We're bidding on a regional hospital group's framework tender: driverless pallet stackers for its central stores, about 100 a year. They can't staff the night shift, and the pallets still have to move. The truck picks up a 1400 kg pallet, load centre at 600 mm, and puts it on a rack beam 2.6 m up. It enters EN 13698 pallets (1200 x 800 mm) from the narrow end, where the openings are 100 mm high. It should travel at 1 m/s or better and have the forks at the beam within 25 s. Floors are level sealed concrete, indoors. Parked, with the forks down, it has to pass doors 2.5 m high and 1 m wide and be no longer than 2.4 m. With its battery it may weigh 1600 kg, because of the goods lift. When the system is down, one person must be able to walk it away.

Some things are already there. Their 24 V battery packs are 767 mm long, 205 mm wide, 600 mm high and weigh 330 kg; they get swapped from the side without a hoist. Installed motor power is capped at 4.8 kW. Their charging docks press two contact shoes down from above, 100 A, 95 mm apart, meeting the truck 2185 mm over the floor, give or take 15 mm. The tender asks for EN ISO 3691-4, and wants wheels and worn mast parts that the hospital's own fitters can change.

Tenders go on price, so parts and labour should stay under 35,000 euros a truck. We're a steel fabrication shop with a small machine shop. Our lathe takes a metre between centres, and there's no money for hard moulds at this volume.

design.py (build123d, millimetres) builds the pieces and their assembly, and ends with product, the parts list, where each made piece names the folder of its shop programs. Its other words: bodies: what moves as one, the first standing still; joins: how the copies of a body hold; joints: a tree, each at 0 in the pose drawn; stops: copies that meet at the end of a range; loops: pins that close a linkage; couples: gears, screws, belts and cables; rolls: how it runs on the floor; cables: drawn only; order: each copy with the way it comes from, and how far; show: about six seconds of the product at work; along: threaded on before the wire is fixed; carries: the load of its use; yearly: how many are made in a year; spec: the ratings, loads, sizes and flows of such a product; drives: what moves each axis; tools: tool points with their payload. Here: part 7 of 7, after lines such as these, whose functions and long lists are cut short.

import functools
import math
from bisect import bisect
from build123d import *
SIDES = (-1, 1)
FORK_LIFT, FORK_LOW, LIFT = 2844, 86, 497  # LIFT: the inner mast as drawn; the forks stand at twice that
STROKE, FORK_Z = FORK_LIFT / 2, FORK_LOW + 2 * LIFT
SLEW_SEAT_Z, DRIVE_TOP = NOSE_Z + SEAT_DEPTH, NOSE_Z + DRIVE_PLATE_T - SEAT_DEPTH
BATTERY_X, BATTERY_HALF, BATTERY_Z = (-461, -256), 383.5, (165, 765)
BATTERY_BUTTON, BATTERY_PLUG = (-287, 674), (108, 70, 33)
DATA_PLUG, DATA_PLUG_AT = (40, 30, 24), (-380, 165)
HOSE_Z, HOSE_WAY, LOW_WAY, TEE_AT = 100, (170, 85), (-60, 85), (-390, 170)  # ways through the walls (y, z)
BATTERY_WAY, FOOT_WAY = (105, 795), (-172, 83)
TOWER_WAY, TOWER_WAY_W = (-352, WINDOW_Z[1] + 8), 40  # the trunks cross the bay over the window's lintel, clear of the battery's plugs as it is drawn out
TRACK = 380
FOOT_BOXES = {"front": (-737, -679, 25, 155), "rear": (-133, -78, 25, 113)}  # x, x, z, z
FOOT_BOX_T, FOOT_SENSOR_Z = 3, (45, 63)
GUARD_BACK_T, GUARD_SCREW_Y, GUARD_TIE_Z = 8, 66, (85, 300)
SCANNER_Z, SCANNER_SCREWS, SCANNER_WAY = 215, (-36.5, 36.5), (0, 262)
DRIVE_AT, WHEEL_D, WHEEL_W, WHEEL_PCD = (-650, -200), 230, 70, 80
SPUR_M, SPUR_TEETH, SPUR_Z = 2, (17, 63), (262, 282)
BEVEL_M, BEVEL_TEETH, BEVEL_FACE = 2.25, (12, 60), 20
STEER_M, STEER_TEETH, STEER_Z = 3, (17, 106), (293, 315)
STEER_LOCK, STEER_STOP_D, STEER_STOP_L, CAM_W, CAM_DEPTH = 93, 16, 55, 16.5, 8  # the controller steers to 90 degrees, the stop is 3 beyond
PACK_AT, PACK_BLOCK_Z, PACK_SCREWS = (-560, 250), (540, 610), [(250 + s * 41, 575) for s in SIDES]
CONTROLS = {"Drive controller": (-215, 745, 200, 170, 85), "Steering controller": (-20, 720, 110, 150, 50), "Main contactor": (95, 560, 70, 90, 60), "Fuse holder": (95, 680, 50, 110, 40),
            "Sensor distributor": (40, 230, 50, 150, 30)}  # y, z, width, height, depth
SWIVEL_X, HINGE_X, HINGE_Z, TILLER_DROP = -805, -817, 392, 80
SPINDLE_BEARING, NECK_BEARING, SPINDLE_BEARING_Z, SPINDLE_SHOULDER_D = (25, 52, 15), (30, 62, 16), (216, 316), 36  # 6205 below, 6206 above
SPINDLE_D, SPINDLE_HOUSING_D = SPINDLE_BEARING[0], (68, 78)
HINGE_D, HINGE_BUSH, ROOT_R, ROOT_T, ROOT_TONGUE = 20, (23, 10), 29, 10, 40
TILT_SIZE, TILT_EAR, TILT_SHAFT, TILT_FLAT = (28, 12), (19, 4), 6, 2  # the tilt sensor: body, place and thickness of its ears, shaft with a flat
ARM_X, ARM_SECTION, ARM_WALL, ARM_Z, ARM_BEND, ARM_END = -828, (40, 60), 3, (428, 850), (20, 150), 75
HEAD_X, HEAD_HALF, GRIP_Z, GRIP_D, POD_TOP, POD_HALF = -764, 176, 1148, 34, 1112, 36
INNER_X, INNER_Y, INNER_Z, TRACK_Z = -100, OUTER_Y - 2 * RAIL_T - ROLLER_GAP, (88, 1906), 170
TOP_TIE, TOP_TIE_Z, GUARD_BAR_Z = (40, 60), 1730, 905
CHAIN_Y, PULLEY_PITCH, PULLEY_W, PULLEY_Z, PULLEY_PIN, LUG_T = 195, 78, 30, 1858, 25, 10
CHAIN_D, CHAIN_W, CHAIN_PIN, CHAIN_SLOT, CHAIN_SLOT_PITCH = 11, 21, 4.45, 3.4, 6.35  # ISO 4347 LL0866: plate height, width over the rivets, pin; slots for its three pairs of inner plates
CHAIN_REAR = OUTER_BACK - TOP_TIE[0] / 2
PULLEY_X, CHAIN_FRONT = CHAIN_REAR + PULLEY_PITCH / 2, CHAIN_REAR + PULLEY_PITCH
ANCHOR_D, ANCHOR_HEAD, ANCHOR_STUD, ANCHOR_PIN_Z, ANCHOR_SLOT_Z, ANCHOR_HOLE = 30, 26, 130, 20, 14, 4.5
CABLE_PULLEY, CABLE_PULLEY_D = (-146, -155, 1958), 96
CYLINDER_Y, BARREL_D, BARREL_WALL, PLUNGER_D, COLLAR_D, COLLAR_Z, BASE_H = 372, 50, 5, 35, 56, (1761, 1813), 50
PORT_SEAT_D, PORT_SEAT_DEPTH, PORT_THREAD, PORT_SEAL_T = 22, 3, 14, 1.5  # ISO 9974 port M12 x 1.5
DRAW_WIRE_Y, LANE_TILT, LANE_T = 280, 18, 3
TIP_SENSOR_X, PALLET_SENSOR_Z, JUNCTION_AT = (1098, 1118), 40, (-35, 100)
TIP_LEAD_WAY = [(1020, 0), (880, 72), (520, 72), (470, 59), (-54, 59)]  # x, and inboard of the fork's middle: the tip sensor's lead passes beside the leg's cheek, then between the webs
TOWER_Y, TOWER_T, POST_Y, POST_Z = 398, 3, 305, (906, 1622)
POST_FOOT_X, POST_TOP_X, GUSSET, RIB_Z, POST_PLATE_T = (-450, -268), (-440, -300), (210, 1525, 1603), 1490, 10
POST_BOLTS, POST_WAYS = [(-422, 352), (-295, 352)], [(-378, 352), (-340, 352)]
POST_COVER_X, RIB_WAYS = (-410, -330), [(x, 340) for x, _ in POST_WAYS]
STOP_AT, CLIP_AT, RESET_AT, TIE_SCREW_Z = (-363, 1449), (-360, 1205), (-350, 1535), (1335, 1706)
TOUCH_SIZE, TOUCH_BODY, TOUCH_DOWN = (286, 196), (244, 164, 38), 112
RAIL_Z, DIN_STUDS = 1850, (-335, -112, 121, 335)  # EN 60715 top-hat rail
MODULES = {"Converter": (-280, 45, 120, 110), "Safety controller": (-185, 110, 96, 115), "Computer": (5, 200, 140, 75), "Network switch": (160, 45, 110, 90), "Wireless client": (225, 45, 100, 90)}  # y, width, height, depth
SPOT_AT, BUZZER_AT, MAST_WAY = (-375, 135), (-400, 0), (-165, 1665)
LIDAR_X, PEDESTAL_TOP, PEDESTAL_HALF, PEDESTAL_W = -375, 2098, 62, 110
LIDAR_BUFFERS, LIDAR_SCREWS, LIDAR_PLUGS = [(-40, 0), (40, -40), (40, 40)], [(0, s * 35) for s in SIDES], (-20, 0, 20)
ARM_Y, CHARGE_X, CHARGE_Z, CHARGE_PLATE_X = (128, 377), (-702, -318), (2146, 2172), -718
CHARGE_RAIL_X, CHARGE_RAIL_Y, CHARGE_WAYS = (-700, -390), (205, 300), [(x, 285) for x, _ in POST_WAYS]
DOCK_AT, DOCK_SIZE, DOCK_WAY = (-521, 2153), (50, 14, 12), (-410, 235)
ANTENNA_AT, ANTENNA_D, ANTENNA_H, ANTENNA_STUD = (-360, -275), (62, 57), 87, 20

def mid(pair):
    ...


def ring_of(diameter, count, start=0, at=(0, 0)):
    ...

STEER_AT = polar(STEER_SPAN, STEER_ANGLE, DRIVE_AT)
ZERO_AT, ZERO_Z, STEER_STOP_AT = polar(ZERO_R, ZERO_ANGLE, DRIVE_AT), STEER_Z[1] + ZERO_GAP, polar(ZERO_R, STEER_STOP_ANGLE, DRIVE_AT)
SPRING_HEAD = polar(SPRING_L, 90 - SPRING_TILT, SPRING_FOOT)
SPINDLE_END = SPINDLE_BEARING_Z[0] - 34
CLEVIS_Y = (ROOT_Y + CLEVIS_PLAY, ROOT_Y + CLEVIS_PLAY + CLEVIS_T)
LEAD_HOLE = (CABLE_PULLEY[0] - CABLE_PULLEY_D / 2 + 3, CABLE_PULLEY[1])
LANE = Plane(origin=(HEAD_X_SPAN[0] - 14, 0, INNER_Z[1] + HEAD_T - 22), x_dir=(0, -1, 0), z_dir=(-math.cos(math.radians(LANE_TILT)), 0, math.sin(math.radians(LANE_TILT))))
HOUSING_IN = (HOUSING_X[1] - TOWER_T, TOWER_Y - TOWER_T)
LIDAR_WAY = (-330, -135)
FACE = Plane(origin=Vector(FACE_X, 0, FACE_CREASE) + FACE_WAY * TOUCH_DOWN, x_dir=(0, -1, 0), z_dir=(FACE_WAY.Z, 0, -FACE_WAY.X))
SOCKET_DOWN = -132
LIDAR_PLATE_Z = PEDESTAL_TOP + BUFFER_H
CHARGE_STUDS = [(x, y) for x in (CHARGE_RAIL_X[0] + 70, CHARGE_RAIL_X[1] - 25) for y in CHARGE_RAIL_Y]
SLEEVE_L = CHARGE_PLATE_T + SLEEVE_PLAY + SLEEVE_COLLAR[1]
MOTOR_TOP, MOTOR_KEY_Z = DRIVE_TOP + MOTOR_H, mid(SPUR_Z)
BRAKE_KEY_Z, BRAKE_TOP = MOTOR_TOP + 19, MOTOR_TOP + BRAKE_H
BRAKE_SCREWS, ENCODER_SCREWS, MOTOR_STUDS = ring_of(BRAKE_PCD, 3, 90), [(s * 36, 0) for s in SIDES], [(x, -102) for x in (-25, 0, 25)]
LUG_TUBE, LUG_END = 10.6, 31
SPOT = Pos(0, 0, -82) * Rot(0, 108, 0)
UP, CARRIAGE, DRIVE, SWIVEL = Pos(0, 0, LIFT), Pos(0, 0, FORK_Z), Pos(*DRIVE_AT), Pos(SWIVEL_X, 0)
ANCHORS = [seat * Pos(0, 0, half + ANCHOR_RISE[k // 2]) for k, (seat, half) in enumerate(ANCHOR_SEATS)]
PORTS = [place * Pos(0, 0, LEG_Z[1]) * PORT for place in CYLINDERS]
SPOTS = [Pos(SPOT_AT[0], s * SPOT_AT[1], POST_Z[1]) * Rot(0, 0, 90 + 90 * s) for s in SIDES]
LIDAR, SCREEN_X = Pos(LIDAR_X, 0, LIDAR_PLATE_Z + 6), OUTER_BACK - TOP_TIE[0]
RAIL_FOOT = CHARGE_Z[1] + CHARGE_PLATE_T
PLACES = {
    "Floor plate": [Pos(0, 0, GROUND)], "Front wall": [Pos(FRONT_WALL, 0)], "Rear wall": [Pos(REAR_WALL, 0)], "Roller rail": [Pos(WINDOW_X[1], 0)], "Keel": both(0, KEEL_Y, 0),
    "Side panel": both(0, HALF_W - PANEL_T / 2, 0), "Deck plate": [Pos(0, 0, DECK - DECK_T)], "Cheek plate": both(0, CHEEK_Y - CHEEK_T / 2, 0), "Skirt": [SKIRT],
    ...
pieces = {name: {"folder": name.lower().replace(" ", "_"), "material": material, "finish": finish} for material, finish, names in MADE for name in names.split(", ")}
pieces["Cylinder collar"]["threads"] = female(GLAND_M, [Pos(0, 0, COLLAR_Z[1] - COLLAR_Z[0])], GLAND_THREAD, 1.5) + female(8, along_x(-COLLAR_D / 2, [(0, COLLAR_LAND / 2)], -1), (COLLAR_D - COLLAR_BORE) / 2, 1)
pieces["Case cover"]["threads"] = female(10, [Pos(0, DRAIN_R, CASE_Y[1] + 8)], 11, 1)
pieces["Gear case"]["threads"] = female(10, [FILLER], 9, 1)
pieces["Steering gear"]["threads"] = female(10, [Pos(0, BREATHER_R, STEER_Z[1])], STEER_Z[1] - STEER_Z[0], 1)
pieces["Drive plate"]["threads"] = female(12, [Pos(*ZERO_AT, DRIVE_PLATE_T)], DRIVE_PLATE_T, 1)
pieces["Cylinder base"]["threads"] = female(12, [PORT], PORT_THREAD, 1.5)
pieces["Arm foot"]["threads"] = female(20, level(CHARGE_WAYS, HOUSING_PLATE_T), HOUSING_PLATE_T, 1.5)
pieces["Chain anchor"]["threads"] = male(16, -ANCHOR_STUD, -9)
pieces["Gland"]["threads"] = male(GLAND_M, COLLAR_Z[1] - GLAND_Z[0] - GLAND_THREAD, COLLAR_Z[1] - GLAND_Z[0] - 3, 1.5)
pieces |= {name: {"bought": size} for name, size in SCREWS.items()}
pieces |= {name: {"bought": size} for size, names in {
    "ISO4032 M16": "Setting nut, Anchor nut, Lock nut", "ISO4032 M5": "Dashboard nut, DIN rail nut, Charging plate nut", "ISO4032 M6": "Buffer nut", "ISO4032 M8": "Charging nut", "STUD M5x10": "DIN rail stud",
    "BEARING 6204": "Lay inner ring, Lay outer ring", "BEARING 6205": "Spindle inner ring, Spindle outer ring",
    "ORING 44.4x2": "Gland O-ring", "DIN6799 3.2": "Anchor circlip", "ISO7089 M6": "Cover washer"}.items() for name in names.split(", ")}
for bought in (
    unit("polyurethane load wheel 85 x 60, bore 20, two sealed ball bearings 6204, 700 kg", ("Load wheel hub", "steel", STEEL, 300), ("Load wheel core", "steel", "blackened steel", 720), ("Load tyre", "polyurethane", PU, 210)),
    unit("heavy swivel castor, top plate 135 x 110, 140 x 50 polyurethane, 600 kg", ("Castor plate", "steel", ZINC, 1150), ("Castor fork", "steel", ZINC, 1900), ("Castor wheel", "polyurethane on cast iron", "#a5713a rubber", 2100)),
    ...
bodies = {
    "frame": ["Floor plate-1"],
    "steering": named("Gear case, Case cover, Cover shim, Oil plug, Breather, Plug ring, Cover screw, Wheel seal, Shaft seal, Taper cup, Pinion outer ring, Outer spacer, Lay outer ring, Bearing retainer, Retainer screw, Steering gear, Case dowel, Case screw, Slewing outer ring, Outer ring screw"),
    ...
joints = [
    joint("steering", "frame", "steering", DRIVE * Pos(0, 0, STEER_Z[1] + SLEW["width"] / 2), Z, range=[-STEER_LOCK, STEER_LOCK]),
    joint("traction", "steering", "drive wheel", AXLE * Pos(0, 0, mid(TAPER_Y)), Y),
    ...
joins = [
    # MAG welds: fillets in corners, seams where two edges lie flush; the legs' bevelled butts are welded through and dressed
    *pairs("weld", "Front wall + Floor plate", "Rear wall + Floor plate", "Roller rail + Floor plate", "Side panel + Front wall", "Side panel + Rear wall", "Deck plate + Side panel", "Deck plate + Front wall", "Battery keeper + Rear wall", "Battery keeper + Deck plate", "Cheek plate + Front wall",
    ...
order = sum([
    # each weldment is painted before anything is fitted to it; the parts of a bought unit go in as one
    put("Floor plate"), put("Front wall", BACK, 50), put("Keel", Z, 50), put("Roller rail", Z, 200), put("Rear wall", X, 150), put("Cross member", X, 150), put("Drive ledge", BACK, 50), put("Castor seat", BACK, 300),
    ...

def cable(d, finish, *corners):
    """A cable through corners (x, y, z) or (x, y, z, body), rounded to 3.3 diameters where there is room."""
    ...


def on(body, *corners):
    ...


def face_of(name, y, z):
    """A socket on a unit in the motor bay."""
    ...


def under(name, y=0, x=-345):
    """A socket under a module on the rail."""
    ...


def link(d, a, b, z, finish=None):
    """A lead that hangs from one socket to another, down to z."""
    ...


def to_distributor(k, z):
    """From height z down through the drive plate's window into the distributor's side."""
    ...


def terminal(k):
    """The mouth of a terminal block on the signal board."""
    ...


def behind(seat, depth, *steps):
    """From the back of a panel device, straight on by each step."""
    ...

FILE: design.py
def up_post(side, k, *rest):
    """From the deck up one of a post's two ways."""
    x = POST_WAYS[k][0]
    return [(x, side * POST_WAYS[k][1], 1000), (x, side * RIB_WAYS[k][1], 1300), *rest]


LEAD, PLUS, SENSOR, HOSE, CHAIN = "black rubber", "red rubber", "grey rubber", "black rubber", "blackened steel"
DRIVER, STEERER, CONTACTOR, FUSE, IO = CONTROLS
PLUG_X, PUMP_Z, STUD_Z, LUG_Z = mid(BATTERY_X) - BATTERY_PLUG[0] / 2, PACK_BLOCK_Z[1] + 160, MOTOR_TOP - 30, RAIL_FOOT - SLEEVE_L - LUG_TUBE / 2
TOP_Z, LEAD_R, RIDE = PULLEY_Z + LIFT + PULLEY_PITCH / 2, CABLE_PULLEY_D / 2 - 3, FORK_Z
ELBOW = (ARM_X, 0, ARM_Z[1] + 26)

# Supply rails
#   B+, 24 V 250 A, 515 A with all peaks together: 350 A battery plug, 250 A slow fuse, main contactor, drive controller and pump motor; B-: plug to drive controller (50 mm2; 35 mm2 to the motors)
#   24 V 45 A: main contactor, 50 A fuse, steering controller (10 mm2); its B-, CAN and safe torque off come from the drive controller
#   24 V 10 A: 10 A fuse, the drive controller's logic plug, tower trunk (B+, B- and CAN), converter; its isolated 24 V feeds safety controller, computer, switch, wireless client, lidar and signal board, and through them the sensors and touch panel
#   charge, 24 V 100 A: roof rails, copper sleeves, lugs, far post, charge plug; the battery's relay leaves the rails dead outside the dock
# Battery: its data plug joins the truck's CAN at the drive controller and gives computer and display the charge, cell temperatures and cut-off warning; the charge enable runs in the same lead.
#   The safety controller gives it, through the safety bus, only while the dock sensor sees the charger and the truck stands braked; traction stays off until the battery reports its relay open
# Drive controller: traction motor (three phases, 200 A peak), pump motor (170 A at full load, 270 A peak), brake, lowering valve, contactor coil, motor encoder, tiller switches, key, display, diagnostic socket
# Steering controller: steering motor and its encoder, tiller angle sensor; it reads the zero switch over CAN
# Safety controller: three stop buttons, reset, dock sensor and draw-wire encoder; through the sensor distributor, both safety scanners, four foot sensors, the second outputs of the travel and steering encoders, zero switch and tilt sensor.
#   Speed, steering angle and lift height choose the scanners' fields; forks-first travel is held to 0.3 m/s while the carriage hides the rear scanner,
#   which the map allows only in secured zones; for longer runs forks first the forks ride at 300 mm
#   Its two outputs run back through the distributor to the drive controller. One feeds the coils of contactor, brake and lowering valve, the other the safe torque off of both controllers;
#   the contactor's mirror contact is read back. A stop cuts all drives, shuts the valve and lets the brake fall; in hand mode the tilt sensor lets it drive from 10 to 70 degrees, and outside them cuts traction and brakes
# Computer and switch: lidar, lane scanner, fork sensors, touch panel, wireless client with its antenna on the roof; signal board: both spots and the buzzer
# A lead with several cores is drawn as one cable, without its plugs and ties
cables = [
    # two leaf chains LL0866 that end in inner links, 44.5 kN each against 7.5 kN, drawn round
    *[cable(CHAIN_D, CHAIN, (CHAIN_REAR, s * CHAIN_Y, ANCHORS[0].position.Z + ANCHOR_HEAD), *on("inner mast", (CHAIN_REAR, s * CHAIN_Y, TOP_Z), (CHAIN_FRONT, s * CHAIN_Y, TOP_Z)),
            (CHAIN_FRONT, s * CHAIN_Y, ANCHORS[2].position.Z + ANCHOR_HEAD, "carriage")) for s in SIDES],
    # hydraulic hoses, 250 bar
    cable(12, HOSE, (PACK_AT[0] - 35, PACK_AT[1] - 70, mid(PACK_BLOCK_Z)), (-595, 138, mid(PACK_BLOCK_Z)), (-595, 138, 300), (-535, *HOSE_WAY), (TEE_AT[0] + 14, *HOSE_WAY)),
    *[cable(12, HOSE, (TEE_AT[0] + 32, TEE_AT[1] + s * 18, 62), (TEE_AT[0] + 32, s * CYLINDER_Y, 62), (-235, s * CYLINDER_Y, HOSE_Z), (PORTS[0].position.X - PORT_SEAL_T - 23, s * CYLINDER_Y, HOSE_Z)) for s in SIDES],
    # power
    cable(13, PLUS, (PLUG_X, 108, 786), (-558, 108, 786), (-558, 108, 705), face_of(FUSE, 108, 705)),
    cable(13, LEAD, (PLUG_X, 84, 790), (-606, 84, 790), (-606, -145, 812), face_of(DRIVER, -145, 812)),
    cable(13, PLUS, face_of(FUSE, 95, 658), (-576, 95, 658), (-576, 95, 577), face_of(CONTACTOR, 95, 577)),
    cable(13, PLUS, face_of(CONTACTOR, 75, 545), (-628, 75, 545), (-628, 45, 740), (-628, -145, 775), face_of(DRIVER, -145, 775)),
    cable(12, PLUS, face_of(CONTACTOR, 115, 545), (-579, 115, 545), (-579, 130, PUMP_Z), (PACK_AT[0] - 20, PACK_AT[1] - 72, PUMP_Z)),
    cable(12, LEAD, (PACK_AT[0] + 20, -131, PUMP_Z - 30), (PACK_AT[0] + 20, 122, PUMP_Z - 30), (PACK_AT[0] + 20, 160, PUMP_Z), (PACK_AT[0] + 20, PACK_AT[1] - 72, PUMP_Z)),
    *[cable(12, "orange rubber", face_of(DRIVER, -285, z), (DRIVE_AT[0] + x, DRIVE_AT[1] + y, z), (DRIVE_AT[0] + x, DRIVE_AT[1] + y, STUD_Z)) for (x, y), z in zip(MOTOR_STUDS, (790, 750, 710))],
    cable(7, PLUS, (-500, 80, 588), (-500, 80, 642)), cable(7, PLUS, (-500, 72, 665), (-500, 19, 665)), cable(10, LEAD, (-500, -131, 740), (-500, -59, 740)),
    cable(8, LEAD, face_of(STEERER, STEER_AT[1], 675), (*STEER_AT, 675), (*STEER_AT, DRIVE_TOP + 240)),
    *[cable(12, finish, (CHARGE_STUDS[2][0] + LUG_END, y, LUG_Z), (-335, y, LUG_Z), (-335, y, 2095), (*CHARGE_WAYS[k], 2025), (*CHARGE_WAYS[k], 1900), (*RIB_WAYS[k], 1700), *up_post(1, k)[::-1], (*POST_WAYS[k], BATTERY_Z[1] + 30))
      for k, (y, finish) in enumerate(zip(CHARGE_RAIL_Y, (PLUS, LEAD)))],
    cable(7, SENSOR, (DATA_PLUG_AT[0] - DATA_PLUG[0] / 2, DATA_PLUG_AT[1], 778), (-418, DATA_PLUG_AT[1], 778), (-448, 133, 797), (-520, 133, 797), (-520, 95, 815), (-520, -131, 815)),
    # motor bay
    cable(6, LEAD, (DRIVE_AT[0] + 64, DRIVE_AT[1], MOTOR_TOP + 38), (-540, DRIVE_AT[1], MOTOR_TOP + 38), (-540, DRIVE_AT[1], 660)),
    cable(5, SENSOR, (DRIVE_AT[0] + 29, DRIVE_AT[1], BRAKE_TOP + 16), (-590, DRIVE_AT[1], BRAKE_TOP + 16), (-590, DRIVE_AT[1], 700), face_of(DRIVER, DRIVE_AT[1], 700)),
    cable(4, SENSOR, (*ZERO_AT, ZERO_Z + 72), (*ZERO_AT, 425), (-490, -150, 385), (-490, 70, 385), *to_distributor(0, 385)),
    cable(5, SENSOR, (STEER_AT[0], STEER_AT[1] + 26, DRIVE_TOP + 228), (STEER_AT[0], 22, DRIVE_TOP + 228), (STEER_AT[0], 22, 515), *to_distributor(1, 470)),
    cable(5, SENSOR, (DRIVE_AT[0], DRIVE_AT[1] + 29, BRAKE_TOP + 16), (DRIVE_AT[0], -100, BRAKE_TOP + 16), (DRIVE_AT[0], -100, 480), (-610, 112, 460), *to_distributor(2, 440)),
    cable(5, LEAD, (PACK_AT[0] - 100, PACK_AT[1], mid(PACK_BLOCK_Z) + 18), (PACK_AT[0] - 100, PACK_AT[1], 640), (-650, 20, 700), (-590, -145, 700), face_of(DRIVER, -145, 700)),
    cable(5, LEAD, (-490, 62, 560), (-490, -150, 560), (-490, -150, 660)),
    cable(6, SENSOR, face_of(IO, 28, 240), (-526, 28, 240), (-526, 100, 240), (-526, 100, 405), (-490, 20, 405), (-490, -100, 405), (-525, -142, 435), (-525, -142, 660)),
    cable(6, PLUS, (-492, 72, 700), (-492, 48, 700), (-492, 48, 815), (-492, -131, 815)),
    cable(4, SENSOR, *behind(1, 42, 16), (-625, -130, 822), (-590, -170, 822), face_of(DRIVER, -170, 822)),
    cable(4, SENSOR, *behind(2, 42, 30), face_of(DRIVER, -185, 790)),
    cable(4, SENSOR, *behind(3, 30, 16), (-640, 110, 835), (-630, -120, 845), (-595, -205, 815), face_of(DRIVER, -205, 815)),
    cable(5, LEAD, *on("tiller", (HEAD_X - 6, 0, POD_TOP - 30), (HEAD_X - 30, 0, 971), ELBOW, (ARM_X, 0, 720), (-815, 13, 630), (-815, 13, 470), (-815, 6, 440), (-815, 4, 420)),
          *on("tiller foot", (SWIVEL_X + 2.5, 1.7, 400), (SWIVEL_X, 1.7, 370)), (SWIVEL_X, 1.7, SPINDLE_END - 22), (-700, 84, SPINDLE_END - 22), (-585, 82, 300), (-585, 82, 420), (-500, 30, 500), (-500, -170, 520), (-500, -170, 660)),
    cable(4, SENSOR, (SWIVEL_X + SPINDLE_HOUSING_D[0] / 2, 0, SPINDLE_BEARING_Z[0] - 11), (-740, 0, SPINDLE_BEARING_Z[0] - 11), (-700, 98, 240), (-572, 98, 300), (-572, 98, 430), (-512, 40, 515), (-510, 5, 645)),
    cable(3, SENSOR, *on("tiller foot", (HINGE_X + TILT_SIZE[0] / 2, -CLEVIS_Y[1] - 7, HINGE_Z), (HINGE_X + ROOT_R + 1, -CLEVIS_Y[1] - 7, HINGE_Z - 8), (HINGE_X + ROOT_R + 1, -12, HINGE_Z - 20), (SWIVEL_X, -2.6, HINGE_Z - 20)),
          (SWIVEL_X, -2.6, SPINDLE_END - 40), (-760, 20, SPINDLE_END - 45), (-600, 52, 165), (-560, 52, 215), face_of(IO, 52, 215)),
    # antistatic chain, from a screw of the scanner guard to the floor, drawn round
    cable(6, "steel", tuple((PLACES["Guard screw"][0] * Pos(0, 0, 5)).position), (-828, -GUARD_SCREW_Y, 84), (-828, -GUARD_SCREW_Y, 4), (-875, -GUARD_SCREW_Y, 4)),
    # scanners and foot sensors
    cable(7, SENSOR, (-915, 0, SCANNER_Z + 22), (-915, *SCANNER_WAY), (-848, *SCANNER_WAY), (-846, 70, 250), (-760, 75, 190), (-560, 40, 190), face_of(IO, 40, 190)),
    cable(7, SENSOR, (-155, -46, SCANNER_Z - 68), (-155, -58, HOSE_Z), (-260, LOW_WAY[0], HOSE_Z), (-440, LOW_WAY[0], 95), (-492, LOW_WAY[0], 95), (-492, 25, 120), (-492, 25, 172)),
    *[cable(4, SENSOR, (mid(FOOT_BOXES["rear"]) - 20, s * 420, 66), (FOOT_WAY[0], s * 420, FOOT_WAY[1]), (FOOT_WAY[0], s * 384, FOOT_WAY[1]), (-240, s * 384, FOOT_WAY[1]), (-300, s * 300, 82), (-300, LOW_WAY[0] + s * 8, 80),
            (-489, LOW_WAY[0] + s * 8, 80), (-489, 40 + 5 * s, 100 - 5 * s), (-489, 40 + 5 * s, 172)) for s in SIDES],
    *[cable(4, SENSOR, (mid(FOOT_BOXES["front"]), s * 407, mid(FOOT_SENSOR_Z)), (mid(FOOT_BOXES["front"]), s * 362, mid(FOOT_SENSOR_Z)), *way, (-499, 50 + 7 * s, 100), (-499, 50 + 7 * s, 172))
      for s, way in zip(SIDES, ([(-680, -369, 50), (-484, -369, 50), (-484, -20, 50)], [(-770, 300, 54), (-770, 130, 54)]))],
    # tower trunks: B+, B- and CAN; safety bus; deck stop
    cable(10, PLUS, (-510, -299, 700), (-510, -345.5, 700), (-510, -345.5, TOWER_WAY[1]), (POST_WAYS[1][0], -345.5, TOWER_WAY[1]), (POST_WAYS[1][0], -345.5, 930), *up_post(-1, 1), (RIB_WAYS[1][0], -340, 1690), (-355, -290, 1745), under("Converter", -10, -355)),
    cable(10, LEAD, face_of(IO, 55, 275), (-545, 60, 275), (-545, 85, 330), (-545, 85, 440), (-484, -120, 470), (-484, -360, 500), (-520, -360, 640), (-520, -358, TOWER_WAY[1]), (POST_WAYS[0][0], -357, TOWER_WAY[1]), (POST_WAYS[0][0], -357, 930), *up_post(-1, 0),
          (RIB_WAYS[0][0], -340, 1650), (-394, -222, 1730), under("Safety controller", -37, -394)),
    cable(5, SENSOR, *behind(0, 42, 22), (-580, -338, 825), (-530, -341, TOWER_WAY[1] + 14), (POST_WAYS[0][0] - 6, -345, TOWER_WAY[1] + 14), (POST_WAYS[0][0] - 6, -345, 1000), (POST_WAYS[0][0] - 6, -333, 1300), (POST_WAYS[0][0] - 6, -333, 1630),
          (-405, -230, 1700), under("Safety controller", -45, -405)),
    # tower
    cable(5, SENSOR, (STOP_AT[0], 42 - TOWER_Y, STOP_AT[1]), (STOP_AT[0], -330, STOP_AT[1]), (-345, -331, RIB_Z - 20), (-345, -331, 1660), (-355, -210, 1740), under("Safety controller", -25, -355)),
    cable(5, SENSOR, (STOP_AT[0], TOWER_Y - 42, STOP_AT[1]), (STOP_AT[0], 330, STOP_AT[1]), (-345, 331, RIB_Z - 20), (-345, 331, 1690), (-395, 250, 1740), (-395, -195, 1740), under("Safety controller", -10, -395)),
    cable(4, SENSOR, *behind(6, 36, 14), (-392, -345, 1700), (-415, -250, 1740), (-405, -180, 1765), under("Safety controller", 5, -405)),
    *[link(6, under("Converter", -12 + 8 * k, x), under(name, y, x), z, PLUS) for k, (name, y, x, z) in enumerate((("Safety controller", 20, -330, 1765), ("Computer", -80, -340, 1752), ("Network switch", -12, -372, 1756), ("Wireless client", 10, -384, 1748)))],
    link(5, under("Computer", 85), under("Network switch", 0), 1758, "green rubber"), link(5, under("Network switch", 12), under("Wireless client", -10), 1770, "green rubber"),
    link(5, under("Safety controller", 40), under("Computer", -60, -355), 1760, "green rubber"),
    link(5, under("Converter", 18, -320), terminal(4), 1645, PLUS), link(5, under("Safety controller", 50, -332), terminal(3), 1636),
    *[cable(4, LEAD, tuple((lamp * SPOT * Pos(0, 0, -34)).position), (SPOT_AT[0] + s * 50, s * SPOT_AT[1], 1556), (SPOT_AT[0] + s * 50, s * SPOT_AT[1], 1640), (*terminal(k)[:2], 1640), terminal(k)) for lamp, s, k in zip(SPOTS, SIDES, (2, 0))],
    cable(3, LEAD, *behind(7, 42, 14), (-370, terminal(1)[1], 1678), (-345, terminal(1)[1], 1650), (*terminal(1)[:2], 1650), terminal(1)),
    cable(6, LEAD, *[tuple(FACE.from_local_coords((0, 0, -depth))) for depth in (TOUCH_BODY[2], TOUCH_BODY[2] + 35)], (-415, 0, RAIL_Z), (HOUSING_IN[0] - 4 - MODULES["Computer"][3], 0, RAIL_Z)),
    cable(4, SENSOR, *[tuple(FACE.from_local_coords((0, SOCKET_DOWN, -depth))) for depth in (0, 25)], (-425, 30, 1720), (-360, 30, 1735), under("Computer", 25, -360)),
    *[cable(5, finish, (LIDAR_X + x, -73, LIDAR_PLATE_Z + 26), (LIDAR_X + x, -98, LIDAR_PLATE_Z + 26), (*way, 2040), (*way, z), (-350, MODULES[name][0], z), (-350, MODULES[name][0], RAIL_Z + MODULES[name][2] / 2))
      for x, way, (finish, name, z) in zip(LIDAR_PLUGS, ring_of(8, 3, 150, LIDAR_WAY), (("blue rubber", "Network switch", 1936), (LEAD, "Converter", 1936), (SENSOR, "Computer", 1944)))],
    cable(5, LEAD, *behind(8, ANTENNA_STUD, 20), (-378, -240, 1928), (-378, MODULES["Wireless client"][0], 1928), (-378, MODULES["Wireless client"][0], RAIL_Z + MODULES["Wireless client"][2] / 2)),
    cable(4, SENSOR, (DOCK_AT[0] + DOCK_SIZE[0] / 2, ARM_Y[1] + DOCK_SIZE[2] / 2, DOCK_AT[1]), (-478, ARM_Y[1] + DOCK_SIZE[2] / 2, DOCK_AT[1]), (-465, ARM_Y[1] + DOCK_SIZE[2] / 2, 2132), (-455, 330, 2120), (*DOCK_WAY, 2060), (*DOCK_WAY, 1940),
          (-400, 190, 1940), (-400, MODULES["Safety controller"][0], 1940), (-400, MODULES["Safety controller"][0], RAIL_Z + MODULES["Safety controller"][2] / 2)),
    # mast: draw wire and its lead; the lane scanner's coiled lead, drawn straight
    cable(1, "steel", (SCREEN_X - 25, DRAW_WIRE_Y, TOP_TIE_Z + 62), (SCREEN_X - 25, DRAW_WIRE_Y, INNER_Z[1] + LIFT, "inner mast")),
    cable(5, SENSOR, (SCREEN_X - 25, DRAW_WIRE_Y - 30, TOP_TIE_Z - 55), (SCREEN_X - 25, -MAST_WAY[0], MAST_WAY[1]), (-355, -MAST_WAY[0], MAST_WAY[1]), (-375, 60, 1728), (-380, -155, 1728), under("Safety controller", 30, -380)),
    cable(6, LEAD, *on("inner mast", *[tuple((UP * LANE.location * Pos(u, v, 20)).position) for u, v in ((55, -40), (95, -40))], (-232, -100, INNER_Z[1] + LIFT - 130)), (-232, -100, 1500), (-282, MAST_WAY[0] + 4, 1530),
          (-275, MAST_WAY[0] + 4, MAST_WAY[1] - 4), (-365, MAST_WAY[0] + 4, MAST_WAY[1] - 4), (-362, 148, 1722), under("Network switch", -12, -362)),
    # fork sensors; their lead runs over the cable pulley as the chains do
    cable(8, LEAD, *on("carriage", (-30, JUNCTION_AT[0] - 12, RIDE + JUNCTION_AT[1] + 15), (-30, JUNCTION_AT[0] - 12, RIDE + 150), (-65, CABLE_PULLEY[1], RIDE + 215), (CABLE_PULLEY[0] + LEAD_R, CABLE_PULLEY[1], RIDE + 275)),
          *on("inner mast", *[(x, CABLE_PULLEY[1], z + LIFT) for x, z in ring_of(2 * LEAD_R / math.cos(math.pi / 8), 8, 22.5, CABLE_PULLEY[::2])[:4]]),
          (*LEAD_HOLE, MAST_WAY[1] + 4), (-345, MAST_WAY[0] - 3, MAST_WAY[1] + 4), (-350, -40, 1735), under("Computer", -45, -350)),
    *[cable(4, SENSOR, *on("carriage", (TIP_SENSOR_X[0] - 12, s * TRACK / 2, RIDE - 14), *[(x, s * (TRACK / 2 - y), RIDE - 11) for x, y in TIP_LEAD_WAY],
                           (-54, JUNCTION_AT[0] + 15 * s, RIDE - 11), (-32, JUNCTION_AT[0] + 15 * s, RIDE + 10), (-32, JUNCTION_AT[0] + 15 * s, RIDE + JUNCTION_AT[1] - 15))) for s in SIDES],
    cable(4, SENSOR, *on("carriage", (-46, -9, RIDE + PALLET_SENSOR_Z), (-40, JUNCTION_AT[0], RIDE + PALLET_SENSOR_Z), (-36, JUNCTION_AT[0], RIDE + JUNCTION_AT[1] - 15))),
]

product = {
    "name": "Autonomous pallet stacker", "yearly": 100, "pieces": pieces, "bodies": bodies, "joins": joins, "joints": joints, "order": order, "cables": cables,
    "stops": [{"joint": "lift", "at": -LIFT, "between": ["Mast head-1", "Roller plate-1"]}, {"joint": "lift", "at": STROKE - LIFT, "between": ["Guide piston-1", "Gland-1"]},
              *[{"joint": "steering", "at": s * STEER_LOCK, "between": ["Steering gear-1", "Steering stop-1"]} for s in SIDES],
              *[{"joint": "tiller swivel", "at": a, "between": ["Swivel stop-1", "Nose plate-1"]} for a in (-90, 90)], *[{"joint": "tiller hinge", "at": a, "between": ["Arm root-1", "Hinge stop-1"]} for a in (0, TILLER_DROP)]],
    "loops": [{"between": ["gas spring tube", "tiller"], "at": [SPRING_HEAD[0], 0, SPRING_HEAD[1]], "axis": [0, 1, 0]}],
    "couples": [{"follows": "layshaft", "drive": "traction", "ratio": -BEVEL_TEETH[1] / BEVEL_TEETH[0], "between": ["Bevel pinion-1", "Crown wheel-1"]},
                {"follows": "motor rotor", "drive": "layshaft", "ratio": -SPUR_TEETH[1] / SPUR_TEETH[0], "between": ["Motor pinion-1", "Lay gear-1"]},
                {"follows": "steering pinion", "drive": "steering", "ratio": -STEER_TEETH[1] / STEER_TEETH[0], "between": ["Steering pinion-1", "Steering gear-1"]},
                {"follows": "forks", "drive": "lift", "ratio": 1, "cable": True}],  # the lift chains; their pulleys are idlers
    "rolls": {"along": [1, 0, 0], "wheels": [["traction", "Drive tyre-1"], ["castor wheel", "Castor wheel-1"], *[[f"load wheel {k}", f"Load tyre-{k}"] for k in (1, 2, 3, 4)]], "driven_by": "traction"},
    # traction: 7.8 and 20 N m through 18.5 to 1; steering: 30 and 60 N m through 6.2 to 1; lift: two 35 mm plungers at 180 and 200 bar
    "drives": [{"joint": "traction", "by": ["Motor stator-1", "Motor rotor-1"], "rated": 137, "peak": 350, "speed": 600, "brake": True, "with": "steering"},
               {"joint": "steering", "by": ["Steering motor-1", "Steering shaft-1"], "rated": 175, "peak": 350, "speed": 60},
               {"joint": "lift", "by": ["Cylinder barrel-1", "Plunger-1"], "rated": 34600, "peak": 38400, "speed": 70, "brake": True}],  # both cylinders; no brake but the check valve holds the load
    "tools": [{"on": "Fork-1", "at": [600, 0, FORK_Z], "payload_kg": 1400}],
    "carries": [{"on": ["Fork-1", "Fork-2"], "newtons": 13730}],
    "spec": {"grams": 1370000, "size": [2160, 860, None], "volts": 24, "watts": 4800},
    "show": [{"move": {"lift": -LIFT}, "seconds": 1.2}, {"move": {"traction": 400}, "seconds": 1.2}, {"move": {"lift": STROKE - LIFT}, "seconds": 2}, {"move": {"lift": -350, "traction": 0}, "seconds": 1.8},
             {"move": {"steering": 70, "tiller swivel": 45, "tiller hinge": 45}, "seconds": 1}, {"move": {"steering": 0, "tiller swivel": 0, "tiller hinge": 0, "lift": 0}, "seconds": 1}],
}
